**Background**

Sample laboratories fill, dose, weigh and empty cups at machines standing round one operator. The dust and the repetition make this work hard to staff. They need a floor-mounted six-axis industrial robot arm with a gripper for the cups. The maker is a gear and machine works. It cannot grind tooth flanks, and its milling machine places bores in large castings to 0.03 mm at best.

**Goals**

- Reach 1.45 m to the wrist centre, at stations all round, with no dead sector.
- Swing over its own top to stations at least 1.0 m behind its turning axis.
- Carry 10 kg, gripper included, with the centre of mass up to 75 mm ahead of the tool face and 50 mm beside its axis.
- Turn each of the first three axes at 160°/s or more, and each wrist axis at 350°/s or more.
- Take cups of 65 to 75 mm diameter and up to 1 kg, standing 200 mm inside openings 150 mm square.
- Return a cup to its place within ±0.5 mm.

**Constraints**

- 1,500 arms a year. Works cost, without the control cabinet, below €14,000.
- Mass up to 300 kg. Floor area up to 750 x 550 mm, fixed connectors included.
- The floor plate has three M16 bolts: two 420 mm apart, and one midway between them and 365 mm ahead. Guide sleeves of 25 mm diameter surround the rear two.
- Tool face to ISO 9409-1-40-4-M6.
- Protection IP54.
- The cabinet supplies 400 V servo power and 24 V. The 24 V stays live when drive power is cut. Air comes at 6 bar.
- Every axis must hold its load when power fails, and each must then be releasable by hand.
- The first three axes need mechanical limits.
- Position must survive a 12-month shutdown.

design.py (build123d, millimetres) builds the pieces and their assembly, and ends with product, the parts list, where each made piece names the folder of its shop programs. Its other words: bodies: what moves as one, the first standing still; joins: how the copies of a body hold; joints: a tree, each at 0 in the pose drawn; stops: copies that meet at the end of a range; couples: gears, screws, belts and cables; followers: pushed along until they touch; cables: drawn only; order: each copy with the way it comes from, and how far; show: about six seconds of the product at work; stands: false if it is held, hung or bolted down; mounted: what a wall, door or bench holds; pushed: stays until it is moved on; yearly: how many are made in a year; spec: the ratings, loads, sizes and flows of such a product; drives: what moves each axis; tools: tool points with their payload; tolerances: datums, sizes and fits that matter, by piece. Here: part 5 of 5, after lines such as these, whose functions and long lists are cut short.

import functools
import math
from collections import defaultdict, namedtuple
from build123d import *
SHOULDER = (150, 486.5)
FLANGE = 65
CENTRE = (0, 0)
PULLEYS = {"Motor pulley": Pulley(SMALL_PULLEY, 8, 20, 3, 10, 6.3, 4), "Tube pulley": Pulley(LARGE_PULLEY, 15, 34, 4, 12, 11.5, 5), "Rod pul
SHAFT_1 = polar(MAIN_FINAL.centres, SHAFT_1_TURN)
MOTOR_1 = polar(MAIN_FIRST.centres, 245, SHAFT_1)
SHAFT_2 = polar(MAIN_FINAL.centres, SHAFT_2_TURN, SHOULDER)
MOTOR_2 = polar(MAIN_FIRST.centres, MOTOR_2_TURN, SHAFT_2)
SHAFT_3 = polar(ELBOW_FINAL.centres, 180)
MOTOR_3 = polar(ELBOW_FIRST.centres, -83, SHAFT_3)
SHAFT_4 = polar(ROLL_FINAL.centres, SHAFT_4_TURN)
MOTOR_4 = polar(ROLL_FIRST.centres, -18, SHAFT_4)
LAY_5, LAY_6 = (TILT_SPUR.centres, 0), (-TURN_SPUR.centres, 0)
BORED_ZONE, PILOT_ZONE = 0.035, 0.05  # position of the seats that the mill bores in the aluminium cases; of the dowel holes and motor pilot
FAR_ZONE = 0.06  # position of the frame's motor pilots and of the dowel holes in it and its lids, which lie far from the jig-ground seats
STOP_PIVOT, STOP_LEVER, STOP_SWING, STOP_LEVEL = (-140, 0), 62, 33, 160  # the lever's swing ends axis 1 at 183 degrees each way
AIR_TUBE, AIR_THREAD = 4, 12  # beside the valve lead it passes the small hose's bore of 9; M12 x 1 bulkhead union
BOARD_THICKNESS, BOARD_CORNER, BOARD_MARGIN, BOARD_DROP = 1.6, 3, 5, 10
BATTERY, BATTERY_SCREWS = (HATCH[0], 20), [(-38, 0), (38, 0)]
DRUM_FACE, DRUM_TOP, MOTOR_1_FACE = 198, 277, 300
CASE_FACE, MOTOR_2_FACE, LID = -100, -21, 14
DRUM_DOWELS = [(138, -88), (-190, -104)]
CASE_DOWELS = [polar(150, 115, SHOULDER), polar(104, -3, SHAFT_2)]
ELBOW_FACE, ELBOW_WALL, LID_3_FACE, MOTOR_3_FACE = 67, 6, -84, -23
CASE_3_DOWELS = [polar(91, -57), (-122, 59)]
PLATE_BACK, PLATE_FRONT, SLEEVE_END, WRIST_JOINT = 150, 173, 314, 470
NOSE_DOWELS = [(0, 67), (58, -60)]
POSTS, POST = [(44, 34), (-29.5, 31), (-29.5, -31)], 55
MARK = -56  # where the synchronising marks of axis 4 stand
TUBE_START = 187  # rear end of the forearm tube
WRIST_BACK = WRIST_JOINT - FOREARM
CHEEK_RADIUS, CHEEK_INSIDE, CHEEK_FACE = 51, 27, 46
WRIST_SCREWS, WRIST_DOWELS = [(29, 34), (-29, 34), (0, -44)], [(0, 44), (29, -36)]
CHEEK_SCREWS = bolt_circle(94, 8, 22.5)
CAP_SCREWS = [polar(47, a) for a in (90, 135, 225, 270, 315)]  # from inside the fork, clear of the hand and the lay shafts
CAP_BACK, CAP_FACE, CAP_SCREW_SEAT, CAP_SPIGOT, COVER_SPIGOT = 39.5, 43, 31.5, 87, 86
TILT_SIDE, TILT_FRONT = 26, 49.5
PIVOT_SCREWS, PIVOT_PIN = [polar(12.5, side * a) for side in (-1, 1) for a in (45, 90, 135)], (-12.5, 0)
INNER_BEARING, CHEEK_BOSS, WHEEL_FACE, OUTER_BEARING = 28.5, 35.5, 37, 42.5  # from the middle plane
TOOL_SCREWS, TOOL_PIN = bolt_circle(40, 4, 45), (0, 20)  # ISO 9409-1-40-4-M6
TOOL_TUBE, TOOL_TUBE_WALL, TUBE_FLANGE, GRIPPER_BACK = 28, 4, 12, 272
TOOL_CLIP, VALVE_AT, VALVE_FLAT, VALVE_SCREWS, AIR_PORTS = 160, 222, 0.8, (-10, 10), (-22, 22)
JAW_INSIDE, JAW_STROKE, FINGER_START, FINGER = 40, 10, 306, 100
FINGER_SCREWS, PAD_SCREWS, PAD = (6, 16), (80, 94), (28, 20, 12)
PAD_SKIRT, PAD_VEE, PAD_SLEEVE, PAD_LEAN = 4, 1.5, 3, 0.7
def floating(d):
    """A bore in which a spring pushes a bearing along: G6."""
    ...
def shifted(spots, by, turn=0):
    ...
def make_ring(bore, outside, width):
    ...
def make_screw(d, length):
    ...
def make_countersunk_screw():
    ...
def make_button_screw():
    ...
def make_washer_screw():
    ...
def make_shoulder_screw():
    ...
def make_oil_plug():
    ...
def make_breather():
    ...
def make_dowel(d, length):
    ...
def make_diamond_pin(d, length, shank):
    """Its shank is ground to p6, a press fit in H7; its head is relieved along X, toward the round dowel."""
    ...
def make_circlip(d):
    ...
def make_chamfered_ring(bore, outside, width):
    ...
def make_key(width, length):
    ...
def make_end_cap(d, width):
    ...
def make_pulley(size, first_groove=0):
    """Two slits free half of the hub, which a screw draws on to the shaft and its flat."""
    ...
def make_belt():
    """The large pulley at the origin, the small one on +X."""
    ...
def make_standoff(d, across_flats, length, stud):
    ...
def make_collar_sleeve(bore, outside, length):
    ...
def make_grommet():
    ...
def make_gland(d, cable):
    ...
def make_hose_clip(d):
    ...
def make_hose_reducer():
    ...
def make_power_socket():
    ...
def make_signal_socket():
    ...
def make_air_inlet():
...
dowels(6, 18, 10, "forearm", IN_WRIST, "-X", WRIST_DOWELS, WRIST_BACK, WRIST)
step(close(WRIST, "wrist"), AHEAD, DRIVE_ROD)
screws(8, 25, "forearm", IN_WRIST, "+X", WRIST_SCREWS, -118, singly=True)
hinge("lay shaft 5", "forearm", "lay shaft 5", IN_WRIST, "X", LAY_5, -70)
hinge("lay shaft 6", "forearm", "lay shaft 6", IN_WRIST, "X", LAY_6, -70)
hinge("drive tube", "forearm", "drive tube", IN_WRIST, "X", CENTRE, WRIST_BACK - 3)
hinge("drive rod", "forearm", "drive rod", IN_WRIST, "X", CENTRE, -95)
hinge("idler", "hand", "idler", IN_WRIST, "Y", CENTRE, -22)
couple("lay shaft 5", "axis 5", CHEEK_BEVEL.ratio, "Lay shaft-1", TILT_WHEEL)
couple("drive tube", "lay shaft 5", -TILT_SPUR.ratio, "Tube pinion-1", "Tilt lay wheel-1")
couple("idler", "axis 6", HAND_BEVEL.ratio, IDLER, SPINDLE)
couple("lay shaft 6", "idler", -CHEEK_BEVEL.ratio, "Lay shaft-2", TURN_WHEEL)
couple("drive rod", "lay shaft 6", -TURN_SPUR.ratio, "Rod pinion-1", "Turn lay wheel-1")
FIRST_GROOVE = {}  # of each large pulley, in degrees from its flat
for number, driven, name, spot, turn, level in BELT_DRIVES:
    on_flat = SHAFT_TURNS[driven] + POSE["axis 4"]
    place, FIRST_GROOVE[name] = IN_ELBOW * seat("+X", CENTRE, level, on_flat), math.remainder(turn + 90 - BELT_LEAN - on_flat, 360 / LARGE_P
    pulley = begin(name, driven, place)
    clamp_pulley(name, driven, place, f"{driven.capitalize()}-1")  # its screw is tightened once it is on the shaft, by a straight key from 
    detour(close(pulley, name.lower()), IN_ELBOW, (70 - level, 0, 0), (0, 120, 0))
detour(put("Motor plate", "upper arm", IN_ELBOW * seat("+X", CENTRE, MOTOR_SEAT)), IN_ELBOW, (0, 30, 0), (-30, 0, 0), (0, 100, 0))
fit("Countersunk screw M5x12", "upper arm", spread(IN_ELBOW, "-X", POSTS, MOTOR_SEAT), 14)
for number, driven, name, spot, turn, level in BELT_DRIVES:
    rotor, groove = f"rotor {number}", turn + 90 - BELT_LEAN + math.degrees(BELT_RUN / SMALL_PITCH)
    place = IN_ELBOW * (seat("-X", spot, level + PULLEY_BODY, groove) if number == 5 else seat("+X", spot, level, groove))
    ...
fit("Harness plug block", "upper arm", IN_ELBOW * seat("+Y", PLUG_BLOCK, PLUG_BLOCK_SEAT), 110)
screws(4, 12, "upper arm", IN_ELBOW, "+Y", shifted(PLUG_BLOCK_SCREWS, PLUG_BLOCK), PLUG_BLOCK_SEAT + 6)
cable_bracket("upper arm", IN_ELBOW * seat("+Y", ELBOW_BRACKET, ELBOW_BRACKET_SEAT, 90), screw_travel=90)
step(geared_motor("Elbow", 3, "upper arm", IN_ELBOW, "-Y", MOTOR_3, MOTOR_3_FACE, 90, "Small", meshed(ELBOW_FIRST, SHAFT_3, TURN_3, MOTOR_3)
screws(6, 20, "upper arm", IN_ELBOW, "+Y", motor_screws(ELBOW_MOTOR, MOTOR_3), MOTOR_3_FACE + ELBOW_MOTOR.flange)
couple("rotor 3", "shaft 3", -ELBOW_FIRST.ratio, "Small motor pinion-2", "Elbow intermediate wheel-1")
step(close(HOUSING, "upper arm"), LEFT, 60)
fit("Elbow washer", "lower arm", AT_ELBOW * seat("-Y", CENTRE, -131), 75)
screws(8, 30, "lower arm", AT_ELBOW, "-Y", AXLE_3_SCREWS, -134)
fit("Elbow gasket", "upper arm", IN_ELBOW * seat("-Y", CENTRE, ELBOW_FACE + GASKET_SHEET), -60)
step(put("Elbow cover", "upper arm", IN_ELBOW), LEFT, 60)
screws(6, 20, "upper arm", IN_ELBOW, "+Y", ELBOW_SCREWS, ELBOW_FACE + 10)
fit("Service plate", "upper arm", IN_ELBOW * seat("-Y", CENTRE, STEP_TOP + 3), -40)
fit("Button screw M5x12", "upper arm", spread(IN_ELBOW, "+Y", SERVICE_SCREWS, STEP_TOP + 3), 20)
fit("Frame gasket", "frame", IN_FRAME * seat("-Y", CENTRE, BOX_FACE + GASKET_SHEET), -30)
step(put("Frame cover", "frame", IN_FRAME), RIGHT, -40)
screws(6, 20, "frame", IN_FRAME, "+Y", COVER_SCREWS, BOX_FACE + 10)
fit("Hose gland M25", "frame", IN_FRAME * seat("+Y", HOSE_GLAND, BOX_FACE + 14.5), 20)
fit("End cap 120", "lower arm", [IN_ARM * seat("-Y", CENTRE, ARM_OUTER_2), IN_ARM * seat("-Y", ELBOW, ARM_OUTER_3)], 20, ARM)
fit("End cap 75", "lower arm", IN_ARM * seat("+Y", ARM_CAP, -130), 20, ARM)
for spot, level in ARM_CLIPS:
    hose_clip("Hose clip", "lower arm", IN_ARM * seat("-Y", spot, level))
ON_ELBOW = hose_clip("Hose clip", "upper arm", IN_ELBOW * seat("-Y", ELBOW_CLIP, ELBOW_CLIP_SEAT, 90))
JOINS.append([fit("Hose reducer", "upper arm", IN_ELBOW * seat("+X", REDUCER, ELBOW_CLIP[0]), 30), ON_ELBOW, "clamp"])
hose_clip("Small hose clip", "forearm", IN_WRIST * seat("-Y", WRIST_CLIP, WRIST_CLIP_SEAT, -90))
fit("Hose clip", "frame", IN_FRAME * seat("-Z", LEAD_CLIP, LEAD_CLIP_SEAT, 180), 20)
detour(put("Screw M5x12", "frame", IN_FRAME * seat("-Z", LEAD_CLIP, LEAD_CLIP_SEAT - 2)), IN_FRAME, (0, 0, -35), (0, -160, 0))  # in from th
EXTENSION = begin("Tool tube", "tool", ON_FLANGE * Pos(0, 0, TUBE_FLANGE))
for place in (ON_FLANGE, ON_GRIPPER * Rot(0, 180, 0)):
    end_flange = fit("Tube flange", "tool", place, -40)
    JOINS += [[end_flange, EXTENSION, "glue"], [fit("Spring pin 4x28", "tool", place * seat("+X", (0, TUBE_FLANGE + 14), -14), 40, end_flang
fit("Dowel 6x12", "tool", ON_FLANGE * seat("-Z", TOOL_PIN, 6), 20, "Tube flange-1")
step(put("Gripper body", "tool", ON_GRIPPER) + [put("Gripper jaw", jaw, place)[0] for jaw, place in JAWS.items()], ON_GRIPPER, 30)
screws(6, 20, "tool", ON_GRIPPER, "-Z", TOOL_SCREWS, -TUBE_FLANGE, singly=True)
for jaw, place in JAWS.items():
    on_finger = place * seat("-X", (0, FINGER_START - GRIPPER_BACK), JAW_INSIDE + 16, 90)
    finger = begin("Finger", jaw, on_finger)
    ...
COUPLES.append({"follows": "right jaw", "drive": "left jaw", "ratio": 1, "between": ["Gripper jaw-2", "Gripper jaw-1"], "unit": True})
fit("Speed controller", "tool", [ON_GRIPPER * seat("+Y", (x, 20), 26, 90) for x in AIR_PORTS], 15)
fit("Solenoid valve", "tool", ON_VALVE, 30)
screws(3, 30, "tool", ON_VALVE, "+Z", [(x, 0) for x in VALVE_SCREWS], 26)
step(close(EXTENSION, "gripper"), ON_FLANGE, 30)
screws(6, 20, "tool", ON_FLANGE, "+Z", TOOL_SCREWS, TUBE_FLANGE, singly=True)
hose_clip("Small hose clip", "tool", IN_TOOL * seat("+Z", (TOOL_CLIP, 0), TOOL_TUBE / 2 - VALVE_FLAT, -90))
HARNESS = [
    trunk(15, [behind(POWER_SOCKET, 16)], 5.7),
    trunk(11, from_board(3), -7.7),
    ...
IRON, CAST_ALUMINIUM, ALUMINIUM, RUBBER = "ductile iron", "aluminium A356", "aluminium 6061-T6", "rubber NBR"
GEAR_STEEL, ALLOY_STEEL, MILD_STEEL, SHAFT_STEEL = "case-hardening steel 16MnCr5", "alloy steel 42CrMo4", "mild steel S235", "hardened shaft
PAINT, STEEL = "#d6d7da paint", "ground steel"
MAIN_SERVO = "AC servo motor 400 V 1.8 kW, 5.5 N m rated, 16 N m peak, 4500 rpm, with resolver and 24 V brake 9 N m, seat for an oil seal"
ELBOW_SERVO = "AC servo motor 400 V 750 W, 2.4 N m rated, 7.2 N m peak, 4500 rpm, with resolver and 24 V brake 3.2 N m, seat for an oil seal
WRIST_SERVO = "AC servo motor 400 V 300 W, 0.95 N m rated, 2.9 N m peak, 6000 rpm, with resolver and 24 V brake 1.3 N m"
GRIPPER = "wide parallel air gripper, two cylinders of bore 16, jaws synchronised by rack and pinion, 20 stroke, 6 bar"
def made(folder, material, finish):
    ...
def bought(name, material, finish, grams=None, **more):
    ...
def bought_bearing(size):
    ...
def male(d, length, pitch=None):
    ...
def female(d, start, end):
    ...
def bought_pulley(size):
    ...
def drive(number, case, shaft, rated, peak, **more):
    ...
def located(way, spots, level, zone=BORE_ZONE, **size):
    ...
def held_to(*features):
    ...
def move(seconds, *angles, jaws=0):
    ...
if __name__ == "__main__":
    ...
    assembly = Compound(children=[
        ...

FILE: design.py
        *[place * make_ring(12.2, 16, 0.5) for place in PLACES["Shim 12"]],  # Shim 12
        *[place * make_ring(33, 39.6, 5) for place in PLACES["Preload spring 40"]],  # Preload spring 40
        *[place * make_ring(28, 34.6, 4) for place in PLACES["Preload spring 35"]],  # Preload spring 35
        *[place * make_ring(20, 25.6, 4) for place in PLACES["Preload spring 26"]],  # Preload spring 26
        *[place * make_screw(3, 6) for place in PLACES["Screw M3x6"]],  # Screw M3x6
        *[place * make_screw(3, 8) for place in PLACES["Screw M3x8"]],  # Screw M3x8
        *[place * make_screw(3, 10) for place in PLACES["Screw M3x10"]],  # Screw M3x10
        *[place * make_screw(3, 12) for place in PLACES["Screw M3x12"]],  # Screw M3x12
        *[place * make_screw(3, 16) for place in PLACES["Screw M3x16"]],  # Screw M3x16
        *[place * make_screw(3, 30) for place in PLACES["Screw M3x30"]],  # Screw M3x30
        *[place * make_screw(4, 6) for place in PLACES["Screw M4x6"]],  # Screw M4x6
        *[place * make_screw(4, 8) for place in PLACES["Screw M4x8"]],  # Screw M4x8
        *[place * make_screw(4, 12) for place in PLACES["Screw M4x12"]],  # Screw M4x12
        *[place * make_screw(4, 16) for place in PLACES["Screw M4x16"]],  # Screw M4x16
        *[place * make_screw(5, 12) for place in PLACES["Screw M5x12"]],  # Screw M5x12
        *[place * make_screw(5, 16) for place in PLACES["Screw M5x16"]],  # Screw M5x16
        *[place * make_screw(5, 25) for place in PLACES["Screw M5x25"]],  # Screw M5x25
        *[place * make_screw(6, 10) for place in PLACES["Screw M6x10"]],  # Screw M6x10
        *[place * make_screw(6, 16) for place in PLACES["Screw M6x16"]],  # Screw M6x16
        *[place * make_screw(6, 20) for place in PLACES["Screw M6x20"]],  # Screw M6x20
        *[place * make_screw(6, 50) for place in PLACES["Screw M6x50"]],  # Screw M6x50
        *[place * make_screw(8, 25) for place in PLACES["Screw M8x25"]],  # Screw M8x25
        *[place * make_screw(8, 30) for place in PLACES["Screw M8x30"]],  # Screw M8x30
        *[place * make_screw(10, 40) for place in PLACES["Screw M10x40"]],  # Screw M10x40
        *[place * make_dowel(4, 12) for place in PLACES["Dowel 4x12"]],  # Dowel 4x12
        *[place * make_dowel(6, 12) for place in PLACES["Dowel 6x12"]],  # Dowel 6x12
        *[place * make_dowel(6, 18) for place in PLACES["Dowel 6x18"]],  # Dowel 6x18
        *[place * make_dowel(6, 24) for place in PLACES["Dowel 6x24"]],  # Dowel 6x24
        *[place * make_dowel(8, 20) for place in PLACES["Dowel 8x20"]],  # Dowel 8x20
        *[place * make_diamond_pin(6, 18, 10) for place in PLACES["Diamond pin 6x18"]],  # Diamond pin 6x18
        *[place * make_diamond_pin(8, 20, 11) for place in PLACES["Diamond pin 8x20"]],  # Diamond pin 8x20
        *[place * make_circlip(8) for place in PLACES["Circlip 8"]],  # Circlip 8
        *[place * make_circlip(15) for place in PLACES["Circlip 15"]],  # Circlip 15

        *[place * make_key(3, 10) for place in PLACES["Key 3x10"]],  # Key 3x10
        *[place * make_key(5, 10) for place in PLACES["Key 5x10"]],  # Key 5x10
        *[place * make_key(6, 18) for place in PLACES["Key 6x18"]],  # Key 6x18
        *[place * make_countersunk_screw() for place in PLACES["Countersunk screw M5x12"]],  # Countersunk screw M5x12
        *[place * make_button_screw() for place in PLACES["Button screw M5x12"]],  # Button screw M5x12
        *[place * make_washer_screw() for place in PLACES["Washer screw M4x12"]],  # Washer screw M4x12
        *[place * make_shoulder_screw() for place in PLACES["Shoulder screw"]],  # Shoulder screw
        *[place * make_ring(1.5, 2.5, 14) for place in PLACES["Spring pin 2.5x14"]],  # Spring pin 2.5x14
        *[place * make_ring(2.4, 4, 20) for place in PLACES["Spring pin 4x20"]],  # Spring pin 4x20
        *[place * make_ring(2.4, 4, 28) for place in PLACES["Spring pin 4x28"]],  # Spring pin 4x28
        *[place * make_chamfered_ring(8.05, 12.02, 8) for place in PLACES["Bush 8"]],  # Bush 8
        *[place * make_oil_plug() for place in PLACES["Oil plug"]],  # Oil plug
        *[place * make_breather() for place in PLACES["Breather plug"]],  # Breather plug
        *[place * make_collar_sleeve(6.4, 9, 4) for place in PLACES["Collar sleeve 6"]],  # Collar sleeve 6
        *[place * make_collar_sleeve(5.3, 8, 9) for place in PLACES["Collar sleeve 5"]],  # Collar sleeve 5
        *[place * make_collar_sleeve(3.3, 5, PAD_SLEEVE) for place in PLACES["Collar sleeve 3"]],  # Collar sleeve 3
        *[place * make_standoff(3, 5.5, BOARD_DROP, 0) for place in PLACES["Standoff M3"]],  # Standoff M3
        *[place * make_standoff(5, 8, POST, 8) for place in PLACES["Standoff M5"]],  # Standoff M5
        *[place * make_pulley(PULLEYS["Motor pulley"]) for place in PLACES["Motor pulley"]],  # Motor pulley
        *[place * make_pulley(PULLEYS["Tube pulley"], FIRST_GROOVE["Tube pulley"]) for place in PLACES["Tube pulley"]],  # Tube pulley
        *[place * make_pulley(PULLEYS["Rod pulley"], FIRST_GROOVE["Rod pulley"]) for place in PLACES["Rod pulley"]],  # Rod pulley
        *[place * make_belt() for place in PLACES["Timing belt"]],  # Timing belt
        *[place * make_end_cap(120, 12) for place in PLACES["End cap 120"]],  # End cap 120
        *[place * make_end_cap(75, 10) for place in PLACES["End cap 75"]],  # End cap 75
        *[place * make_grommet() for place in PLACES["Grommet"]],  # Grommet
        *[place * make_gland(12, 7.5) for place in PLACES["Cable gland M12"]],  # Cable gland M12
        *[place * make_gland(16, 10.5) for place in PLACES["Cable gland M16"]],  # Cable gland M16
        *[place * make_gland(25, 19) for place in PLACES["Hose gland M25"]],  # Hose gland M25
        *[place * make_hose_clip(18) for place in PLACES["Hose clip"]],  # Hose clip
        *[place * make_hose_clip(12) for place in PLACES["Small hose clip"]],  # Small hose clip
        *[place * make_hose_reducer() for place in PLACES["Hose reducer"]],  # Hose reducer
        *[place * make_power_socket() for place in PLACES["Power socket"]],  # Power socket
        *[place * make_signal_socket() for place in PLACES["Signal socket"]],  # Signal socket
        *[place * make_air_inlet() for place in PLACES["Air inlet"]],  # Air inlet
        *[place * make_earth_terminal() for place in PLACES["Earth terminal"]],  # Earth terminal
        *[place * make_o_ring(8, 2) for place in PLACES["Button seal"]],  # Button seal
        *[place * make_plug_block() for place in PLACES["Harness plug block"]],  # Harness plug block
        *[place * make_push_button() for place in PLACES["Brake release button"]],  # Brake release button
        *[place * make_battery() for place in PLACES["Backup battery"]],  # Backup battery
        *[place * make_gripper_body() for place in PLACES["Gripper body"]],  # Gripper body
        *[place * make_gripper_jaw() for place in PLACES["Gripper jaw"]],  # Gripper jaw
        *[place * make_speed_controller() for place in PLACES["Speed controller"]],  # Speed controller
        *[place * make_valve() for place in PLACES["Solenoid valve"]],  # Solenoid valve
    ])

product = {
    "name": "Six-axis industrial robot arm, 1.45 m reach, 10 kg payload",
    "yearly": 1500,
    "pieces": {
        "Base": made("base", IRON, PAINT),
        "Frame": made("frame", IRON, PAINT),
        "Gear lid 1": made("gear_lid_1", IRON, PAINT),
        "Gear lid 2": made("gear_lid_2", IRON, PAINT),
        "Lower arm": made("lower_arm", IRON, PAINT),
        "Forearm tube": made("forearm_tube", IRON, PAINT),
        "Tilt body": made("tilt_body", IRON, "dark grey paint"),
        "Frame cover": made("frame_cover", CAST_ALUMINIUM, PAINT),
        "Elbow housing": made("elbow_housing", CAST_ALUMINIUM, PAINT),
        "Gear lid 3": made("gear_lid_3", CAST_ALUMINIUM, PAINT),
        "Elbow cover": made("elbow_cover", CAST_ALUMINIUM, PAINT),
        "Arm sleeve": made("arm_sleeve", CAST_ALUMINIUM, PAINT),
        "Wrist housing": made("wrist_housing", CAST_ALUMINIUM, PAINT),
        "Axle 1": made("axle_1", ALLOY_STEEL, STEEL),
        "Axle 2": made("axle_2", ALLOY_STEEL, STEEL),
        "Axle 3": made("axle_3", ALLOY_STEEL, STEEL),
        "Lay shaft": made("lay_shaft", GEAR_STEEL, STEEL),
        "Pivot shaft": made("pivot_shaft", ALLOY_STEEL, STEEL),
        "Spindle": made("spindle", GEAR_STEEL, STEEL),
        "Drive tube": made("drive_tube", SHAFT_STEEL, STEEL),
        "Tool flange": made("tool_flange", ALLOY_STEEL, "blackened steel"),
        "Bearing cap": made("bearing_cap", ALLOY_STEEL, "blackened steel"),
        "Stop pin": made("stop_pin", ALLOY_STEEL, "blackened steel"),
        "Drive rod": made("drive_rod", SHAFT_STEEL, STEEL),
        "Main final wheel": made("main_final_wheel", GEAR_STEEL, STEEL),
        "Elbow final wheel": made("elbow_final_wheel", GEAR_STEEL, STEEL),
        "Forearm final wheel": made("forearm_final_wheel", GEAR_STEEL, STEEL),
        "Main intermediate shaft": made("main_intermediate_shaft", GEAR_STEEL, STEEL),
        "Elbow intermediate shaft": made("elbow_intermediate_shaft", GEAR_STEEL, STEEL),
        "Forearm intermediate shaft": made("forearm_intermediate_shaft", GEAR_STEEL, STEEL),
        "Main intermediate wheel": made("main_intermediate_wheel", GEAR_STEEL, STEEL),
        "Elbow intermediate wheel": made("elbow_intermediate_wheel", GEAR_STEEL, STEEL),
        "Forearm intermediate wheel": made("forearm_intermediate_wheel", GEAR_STEEL, STEEL),
        "Main motor pinion": made("main_motor_pinion", GEAR_STEEL, STEEL),
        "Small motor pinion": made("small_motor_pinion", GEAR_STEEL, STEEL),
        "Tube pinion": made("tube_pinion", GEAR_STEEL, STEEL),
        "Rod pinion": made("rod_pinion", GEAR_STEEL, STEEL),
        "Tilt lay wheel": made("tilt_lay_wheel", GEAR_STEEL, STEEL),
        "Turn lay wheel": made("turn_lay_wheel", GEAR_STEEL, STEEL),
        "Tilt bevel wheel": made("tilt_bevel_wheel", GEAR_STEEL, STEEL),
        "Cheek bevel wheel": made("cheek_bevel_wheel", GEAR_STEEL, STEEL),
        "Hand bevel pinion": made("hand_bevel_pinion", GEAR_STEEL, STEEL),
        "Gear plate": made("gear_plate", ALUMINIUM, PAINT),
        "Wrist cap": made("wrist_cap", CAST_ALUMINIUM, PAINT),
        "Wrist cover": made("wrist_cover", ALUMINIUM, PAINT),
        "Spacer tube": made("spacer_tube", ALUMINIUM, "aluminium"),
        "Tube flange": made("tube_flange", ALUMINIUM, "aluminium"),
        "Tool tube": made("tool_tube", ALUMINIUM, "aluminium"),
        "Finger": made("finger", ALUMINIUM, "aluminium"),
        "Finger pad": made("finger_pad", RUBBER, "black rubber"),
        "Base cover": made("base_cover", "aluminium 5052-H32", PAINT),
        "Button guard": made("button_guard", "aluminium 5052-H32", PAINT),
        "Service plate": made("service_plate", "aluminium 5052-H32", PAINT),
        "Connector plate": made("connector_plate", MILD_STEEL, "zinc steel"),
        "Gland plate": made("gland_plate", MILD_STEEL, "zinc steel"),
        "Motor plate": made("motor_plate", MILD_STEEL, "zinc steel"),
        "Bearing retainer": made("bearing_retainer", MILD_STEEL, "zinc steel"),
        "Tube retainer": made("tube_retainer", MILD_STEEL, "zinc steel"),
        "Cable bracket": made("cable_bracket", MILD_STEEL, "zinc steel"),
        "Shoulder washer": made("shoulder_washer", "steel C45", "blackened steel"),
        "Elbow washer": made("elbow_washer", "steel C45", "blackened steel"),
        "Stop lever": made("stop_lever", "steel C45", "blackened steel"),
        "Base gasket": made("base_gasket", RUBBER, "black rubber"),
        "Frame gasket": made("frame_gasket", RUBBER, "black rubber"),
        "Elbow gasket": made("elbow_gasket", RUBBER, "black rubber"),
        "Shoulder damper": made("shoulder_damper", RUBBER, "black rubber"),
        "Elbow damper": made("elbow_damper", RUBBER, "black rubber"),
        "Wrist damper": made("wrist_damper", RUBBER, "black rubber"),
        "Serial measurement board": made("serial_measurement_board", "FR4", "green plastic"),
        "Brake release board": made("brake_release_board", "FR4", "green plastic"),
        "Main servo motor": bought(MAIN_SERVO, "aluminium", PAINT, 7200),
        "Main motor shaft": bought(MAIN_SERVO, "steel", STEEL),
        "Elbow servo motor": bought(ELBOW_SERVO, "aluminium", "black paint", 3200),
        "Elbow motor shaft": bought(ELBOW_SERVO, "steel", STEEL),
        "Wrist servo motor": bought(WRIST_SERVO, "aluminium", "black paint", 1480),
        "Wrist motor shaft": bought(WRIST_SERVO, "steel", STEEL),
        "Belt motor shaft": bought(WRIST_SERVO, "steel", STEEL),
        "Shaft seal 140": bought("rotary shaft seal 140 x 160 x 10, type A, nbr", "rubber", "black rubber"),
        "Shaft seal 110": bought("rotary shaft seal 110 x 130 x 8, type A, nbr", "rubber", "black rubber"),
        "Shaft seal 100": bought("rotary shaft seal 100 x 120 x 8, type A, nbr", "rubber", "black rubber"),
        "Shaft seal 70x90": bought("rotary shaft seal 70 x 90 x 10, type A, nbr", "rubber", "black rubber"),
        "Shaft seal 70x78": bought("rotary shaft seal 70 x 78 x 5, slim, nbr", "rubber", "black rubber"),
        "Shaft seal 40": bought("rotary shaft seal 40 x 52 x 5, type A, nbr", "rubber", "black rubber"),
        "Shaft seal 30": bought("rotary shaft seal 30 x 40 x 5, type A, nbr", "rubber", "black rubber"),
        "Shaft seal 15": bought("rotary shaft seal 15 x 26 x 7, type A, nbr", "rubber", "black rubber"),
        "Main motor seal": bought("rotary shaft seal 22 x 32 x 7, type A, fkm", "rubber", "black rubber"),
        "Elbow motor seal": bought("rotary shaft seal 14 x 24 x 7, type A, fkm", "rubber", "black rubber"),
        "Needle bearing RNA4901": bought("needle roller bearing RNA4901, 16 x 24 x 13, static 10.9 kN", "bearing steel 100Cr6", STEEL, 17),
        "Needle bearing HK1012": bought("drawn cup needle bearing HK1012, 10 x 14 x 12, static 6.95 kN", "bearing steel 100Cr6", STEEL, 4.8),
        "Shim 140": bought("shim ring 131 x 139.8 x 1, chosen at assembly", "steel", STEEL),
        "Shim 85": bought("shim ring 79 x 84.8 x 0.5, chosen at assembly", "steel", STEEL),
        "Shim 60": bought("shim ring 60.2 x 68 x 1, chosen at assembly", "steel", STEEL),
        "Shim 52": bought("shim ring 47 x 51.8 x 0.5, chosen at assembly", "steel", STEEL),
        "Shim 35": bought("shim ring 35.2 x 38.5 x 1.5, chosen at assembly", "steel", STEEL),
        "Shim 25": bought("shim ring 25.2 x 29 x 0.5, chosen at assembly", "steel", STEEL),
        "Distance ring 17": bought("shim ring 17.2 x 21 x 2.5, chosen at assembly", "steel", STEEL),
        "Distance ring 15": bought("shim ring 15.2 x 19 x 2", "steel", STEEL),
        "Shim 16": bought("shim ring 16.2 x 22 x 0.5, chosen at assembly", "steel", STEEL),
        "Shim 12": bought("shim ring 12.2 x 16 x 0.5, chosen at assembly", "steel", STEEL),
        "Preload spring 40": bought("crest-to-crest wave spring 39.6 x 33, free height 9, 30 N/mm, 120 N at its fitted 5", "spring steel", "blackened steel", 6),
        "Preload spring 35": bought("crest-to-crest wave spring 34.6 x 28, free height 8, 20 N/mm, 80 N at its fitted 4", "spring steel", "blackened steel", 4),
        "Preload spring 26": bought("crest-to-crest wave spring 25.6 x 20, free height 7, 15 N/mm, 45 N at its fitted 4", "spring steel", "blackened steel", 3),
        "Diamond pin 6x18": bought("diamond locating pin 6 x 18, hardened and ground, shank p6", "steel", STEEL),
        "Diamond pin 8x20": bought("diamond locating pin 8 x 20, hardened and ground, shank p6", "steel", STEEL),
        "Circlip 8": bought("external circlip DIN 471 8 x 0.8", "spring steel", "blackened steel", flexible=True),
        "Circlip 15": bought("external circlip DIN 471 15 x 1", "spring steel", "blackened steel", flexible=True),
        "Key 3x10": bought("parallel key DIN 6885 A 3 x 3 x 10", "steel", STEEL),
        "Key 5x10": bought("parallel key DIN 6885 A 5 x 5 x 10", "steel", STEEL),
        "Key 6x18": bought("parallel key DIN 6885 A 6 x 6 x 18", "steel", STEEL),
        "Countersunk screw M5x12": {"bought": "ISO10642 M5x12"},
        "Button screw M5x12": {"bought": "ISO7380 M5x12", "finish": PAINT},
        "Washer screw M4x12": bought("socket cap screw M4 x 12 with captive washer", "steel", "zinc steel", threads=[male(4, 11)]),
        "Shoulder screw": bought("shoulder screw 10 x 16, M8, ISO 7379, 12.9", "steel", "blackened steel", threads=[male(8, 13)]),
        "Spring pin 2.5x14": bought("slotted spring pin ISO 8752 2.5 x 14", "spring steel", "blackened steel"),
        "Spring pin 4x20": bought("slotted spring pin ISO 8752 4 x 20", "spring steel", "blackened steel"),
        "Spring pin 4x28": bought("slotted spring pin ISO 8752 4 x 28", "spring steel", "blackened steel"),
        "Bush 8": bought("sintered bronze bush 8 x 12 x 8", "sintered bronze", "bronze"),
        "Oil plug": bought("screw plug DIN908 M10x1 with sealing ring", "steel", "zinc steel", threads=[male(10, 8, 1)]),
        "Breather plug": bought("gearbox breather plug M10x1 with filter, splash cap and sealing ring", "steel", "zinc steel", threads=[male(10, 8, 1)]),
        "Collar sleeve 6": bought("flanged compression limiter M6 x 4", "steel", "zinc steel"),
        "Collar sleeve 5": bought("flanged compression limiter M5 x 9", "steel", "zinc steel"),
        "Collar sleeve 3": bought("flanged compression limiter M3 x 3", "steel", "zinc steel"),
        "Standoff M3": bought("hexagon standoff M3 x 10, tapped through", "brass", "brass", threads=[female(3, (0, 0, 0), (0, 0, BOARD_DROP))]),
        "Standoff M5": bought("male-female hexagon standoff M5 x 55 + 8", "steel", "zinc steel", threads=[male(5, 8), female(5, (0, 0, POST), (0, 0, POST - 10))]),
        **{name: bought_pulley(size) for name, size in PULLEYS.items()},
        "Timing belt": bought("timing belt HTD 3M, 3 mm pitch, 9 wide, endless, 255 long, 85 teeth", "rubber", "black rubber", 5, flexible=True),
        "End cap 120": bought("sealing end cap VK 120 x 12, rubber-coated steel", "steel", PAINT, 130),
        "End cap 75": bought("sealing end cap VK 75 x 10, rubber-coated steel", "steel", PAINT, 55),
        "Grommet": bought("rubber grommet for a 32 hole in 2 mm sheet", "rubber", "black rubber"),
        "Cable gland M12": bought("cable gland M12 x 1.5 for 3 to 7 mm", "brass", "nickel", threads=[male(12, 8, 1.5)]),
        "Cable gland M16": bought("cable gland M16 x 1.5 for 5 to 10 mm", "brass", "nickel", threads=[male(16, 8, 1.5)]),
        "Hose gland M25": bought("conduit gland M25 x 1.5 for 18 mm", "PA6", "grey plastic", threads=[male(25, 8, 1.5)]),
        "Hose clip": bought("nylon P-clip 18 mm", "PA6", "grey plastic"),
        "Small hose clip": bought("nylon P-clip 12 mm", "PA6", "grey plastic"),
        "Hose reducer": bought("conduit reducer 18 to 12 mm", "PA6", "grey plastic"),
        "Power socket": bought("heavy-duty bulkhead connector size 16 B, 32 poles and earth, 500 V 16 A", "aluminium", "grey paint", 260),
        "Signal socket": bought("circular flange connector, 12 poles, 60 V 5 A, shielded", "zinc", "nickel", 70),
        "Air inlet": bought("push-in bulkhead union M12 x 1, 4 mm tube, 10 bar", "brass", "nickel", 18, threads=[male(AIR_THREAD, 18, 1)]),
        "Earth terminal": bought("bare ring terminal 2.5 mm2, M4", "copper", "nickel"),
        "Button seal": {"bought": "ORING 8x2"},
        "Harness plug block": bought("keyed coupling block for eight separate latching plugs of 14 x 10: four power, 500 V 10 A, and four resolver", "PA6", "black plastic", 90),
        "Brake release button": bought("momentary push switch for circuit boards, 12 x 12, 30 V 3 A", "PA6", "black plastic", 3),
        "Backup battery": bought("lithium backup battery pack 3.6 V 7 Ah, protected, in its holder", "ABS", "blue plastic", 85, threads=[female(3, (*p, 0), (*p, 8)) for p in BATTERY_SCREWS]),
        "Gripper body": bought(GRIPPER, "aluminium", "aluminium", 240, threads=[female(6, (*p, 0), (*p, 11)) for p in TOOL_SCREWS] + [female(5, (x, 26, 20), (x, 20, 20)) for x in AIR_PORTS]),
        "Gripper jaw": bought(GRIPPER, "aluminium", "aluminium", 70, threads=[female(4, *[(JAW_INSIDE + x, 0, FINGER_START - GRIPPER_BACK + z) for x in (8, 0)]) for z in FINGER_SCREWS]),
        "Speed controller": bought("one-way flow control elbow M5, for 3.2 mm tube", "brass", "nickel", 12, threads=[male(5, 4)]),
        "Solenoid valve": bought("5/2 solenoid air valve 24 V 1 W", "aluminium", "black plastic", 70),
        **{name: bought_bearing(name.split()[1]) for name in PLACES if name.endswith("er ring")},
        **{name: {"bought": "ISO4762 " + name.split()[1], "finish": "zinc steel"} for name in PLACES if name.startswith("Screw")},

        **{name: {"bought": "ISO2338 " + name.split()[1]} for name in PLACES if name.startswith("Dowel")},
    },
    "bodies": BODIES,
    "joins": JOINS,
    "joints": JOINTS,
    "couples": COUPLES,
    "followers": [{"joint": "stop lever", "between": ["Stop lever-1", "Stop pin-1"], "pushed": True}],
    # The stop lever and the dampers of axes 2, 3 and 5 are met 1.5 to 3 degrees past the ends of the controller's ranges.
    "stops": [{"joint": "stop lever", "at": side * STOP_SWING, "between": ["Stop lever-1", "Gear lid 1-1"]} for side in (-1, 1)],
    "drives": [
        drive(1, "Main servo motor-1", "Main motor shaft-1", 620, 1500),
        drive(2, "Main servo motor-2", "Main motor shaft-2", 620, 1500),
        drive(3, "Elbow servo motor-1", "Elbow motor shaft-1", 195, 500),
        drive(4, "Wrist servo motor-1", "Wrist motor shaft-1", 40, 100),
        drive(5, "Wrist servo motor-2", "Belt motor shaft-1", 28, 70, **{"with": "axis 4"}),
        drive(6, "Wrist servo motor-3", "Belt motor shaft-2", 10, 25, **{"with": "axis 5"}),  # it turns with axis 4 too
        {"joint": "left jaw", "by": ["Gripper body-1", "Gripper jaw-1"], "rated": 80, "peak": 90, "speed": 50, "brake": False},  # closing, on the rod side; at a friction of 0.3 it holds a 1.2 kg cup four times over
    ],
    "tools": [{"on": "Tool flange-1", "at": at(IN_TOOL, FLANGE, 0, 0), "payload_kg": 10}],  # gripper included
    # Rails. The cabinet fuses those that it feeds, and its two-channel stop circuit cuts motor and brake power:
    #   protective earth: power socket to its own screw on the connector plate, and a core in each motor's power lead
    #   motor phases, 400 V, 12 A peak (motors 1, 2), 6 A (3), 3 A (4 to 6): power socket; own leads to motors 1 and 2,
    #     the 15 mm trunk and the plug block to motors 3 to 6
    #   brakes, 24 V 3 A: power socket, brake release board, then a pair in each motor's power lead;
    #     a diode and a 33 V suppressor in series across each coil let its current die fast, so that the brake closes at once
    #   measuring, 24 V 0.2 A: signal socket, serial measurement board; resolvers 1 and 2 by their own leads, 3 to 6 by the 11 mm trunk
    #   turn counters, 3.6 V, 0.5 mA mean (19 months): backup battery to the serial measurement board, whose link is then dead
    #     and whose exciter and amplifiers wake 40 times a second
    #   gripper valve and jaw sensor, 24 V 0.1 A, and air at 6 bar: power socket and air inlet, through axle 1, then the white hose outside the arm
    "cables": HARNESS,
    "order": ORDER,
    "show": [
        move(1.2, -25, 50, -25, 0, -24, 0),
        move(0.4, -25, 50, -25, 0, -24, 0, jaws=-8),
        move(0.9, 10, 15, -35, 0, 21, 0, jaws=-8),
        move(1.5, 100, 55, -50, 40, -25, -40, jaws=-8),
        move(0.9, 100, 55, -50, 40, -25, 120, jaws=-8),
        move(1.5, 0, 0, 0, 0, 0, 0),
    ],
    "tolerances": {
        "Frame": held_to(located("Z", DRUM_DOWELS, DRUM_FACE + 5, FAR_ZONE), located("Z", [CENTRE], 272), located("Z", [SHAFT_1], 272, d=floating(40)), located("Z", [MOTOR_1], MOTOR_1_FACE - 2, FAR_ZONE),
                         located("Y", CASE_DOWELS, CASE_FACE + 5, FAR_ZONE), located("Y", [SHOULDER], -5), located("Y", [SHAFT_2], -25), located("Y", [MOTOR_2], MOTOR_2_FACE - 2, FAR_ZONE)),
        "Gear lid 1": held_to(located("Z", DRUM_DOWELS, DRUM_FACE - 5, FAR_ZONE), located("Z", [SHAFT_1], DRUM_FACE - 5), located("Z", [CENTRE], 165)),
        "Gear lid 2": held_to(located("Y", CASE_DOWELS, CASE_FACE - 5, FAR_ZONE), located("Y", [SHOULDER, SHAFT_2], CASE_FACE - 5)),
        "Elbow housing": held_to(located("Y", CASE_3_DOWELS, LID_3_FACE + 5, PILOT_ZONE), located("Y", [CENTRE, SHAFT_3], -33, BORED_ZONE), located("Y", [MOTOR_3], MOTOR_3_FACE - 2, PILOT_ZONE),
                                 located("X", NOSE_DOWELS, PLATE_BACK - 5, PILOT_ZONE)),
        "Gear lid 3": held_to(located("Y", CASE_3_DOWELS, LID_3_FACE - 5, PILOT_ZONE), located("Y", [CENTRE, SHAFT_3], LID_3_FACE - 5, BORED_ZONE)),
        "Gear plate": held_to(located("X", NOSE_DOWELS, 169, PILOT_ZONE), located("X", [CENTRE], 169, BORED_ZONE), located("X", [SHAFT_4], 157, BORED_ZONE), located("X", [MOTOR_4], PLATE_BACK + 2, PILOT_ZONE)),
        "Arm sleeve": held_to(located("X", NOSE_DOWELS, PLATE_FRONT + 5, PILOT_ZONE), located("X", [CENTRE, SHAFT_4], 194, BORED_ZONE), located("X", [CENTRE], 290, BORED_ZONE)),
        "Forearm tube": held_to(located("Z", [*shifted(WRIST_DOWELS, CENTRE, -MARK), CENTRE], WRIST_JOINT - TUBE_START - 4)),
        "Tilt body": held_to(located("Y", [CENTRE, PIVOT_PIN], TILT_SIDE - 3), located("Y", [CENTRE], 3 - TILT_SIDE), located("X", [CENTRE], 44)),
        "Pivot shaft": held_to(located("Z", [PIVOT_PIN], WHEEL_FACE - 5)),
        "Tilt bevel wheel": held_to(located("Z", [PIVOT_PIN], 12)),
        "Wrist cover": {"general": "ISO 2768-mK", "datums": [[0, 47, CHEEK_FACE], [0, 0, 44]], "features": located("Z", CHEEK_SCREWS, 47.5, 0.1)},
        "Wrist cap": {"general": "ISO 2768-mK", "datums": [[47, 0, CAP_FACE], [0, 0, 44]], "features": located("Z", [(x, -z) for x, z in CAP_SCREWS], CAP_FACE + 2, 0.1)},
        "Wrist housing": {"general": "ISO 2768-mK", "datums": [[0, -CHEEK_FACE, 47], [0, -40, 43]],
                          "features": located("Y", CHEEK_SCREWS, -43, 0.1) + located("Y", CAP_SCREWS, CAP_FACE - 3, 0.1) + located("Y", [CENTRE], 32) + located("Y", [CENTRE], -32, BORED_ZONE)
                          + located("X", WRIST_DOWELS, WRIST_BACK + 5, BORED_ZONE) + located("X", [CENTRE, LAY_5, LAY_6], -95, BORED_ZONE) + located("X", [LAY_5, LAY_6], -50, BORED_ZONE)},
    },
    "stands": False,
    "mounted": ["Base-1"],
    "spec": {"grams": 251500, "watts": 600, "ip": 54, "mates": [["Tool flange-1", "PCD 40"]]},
}
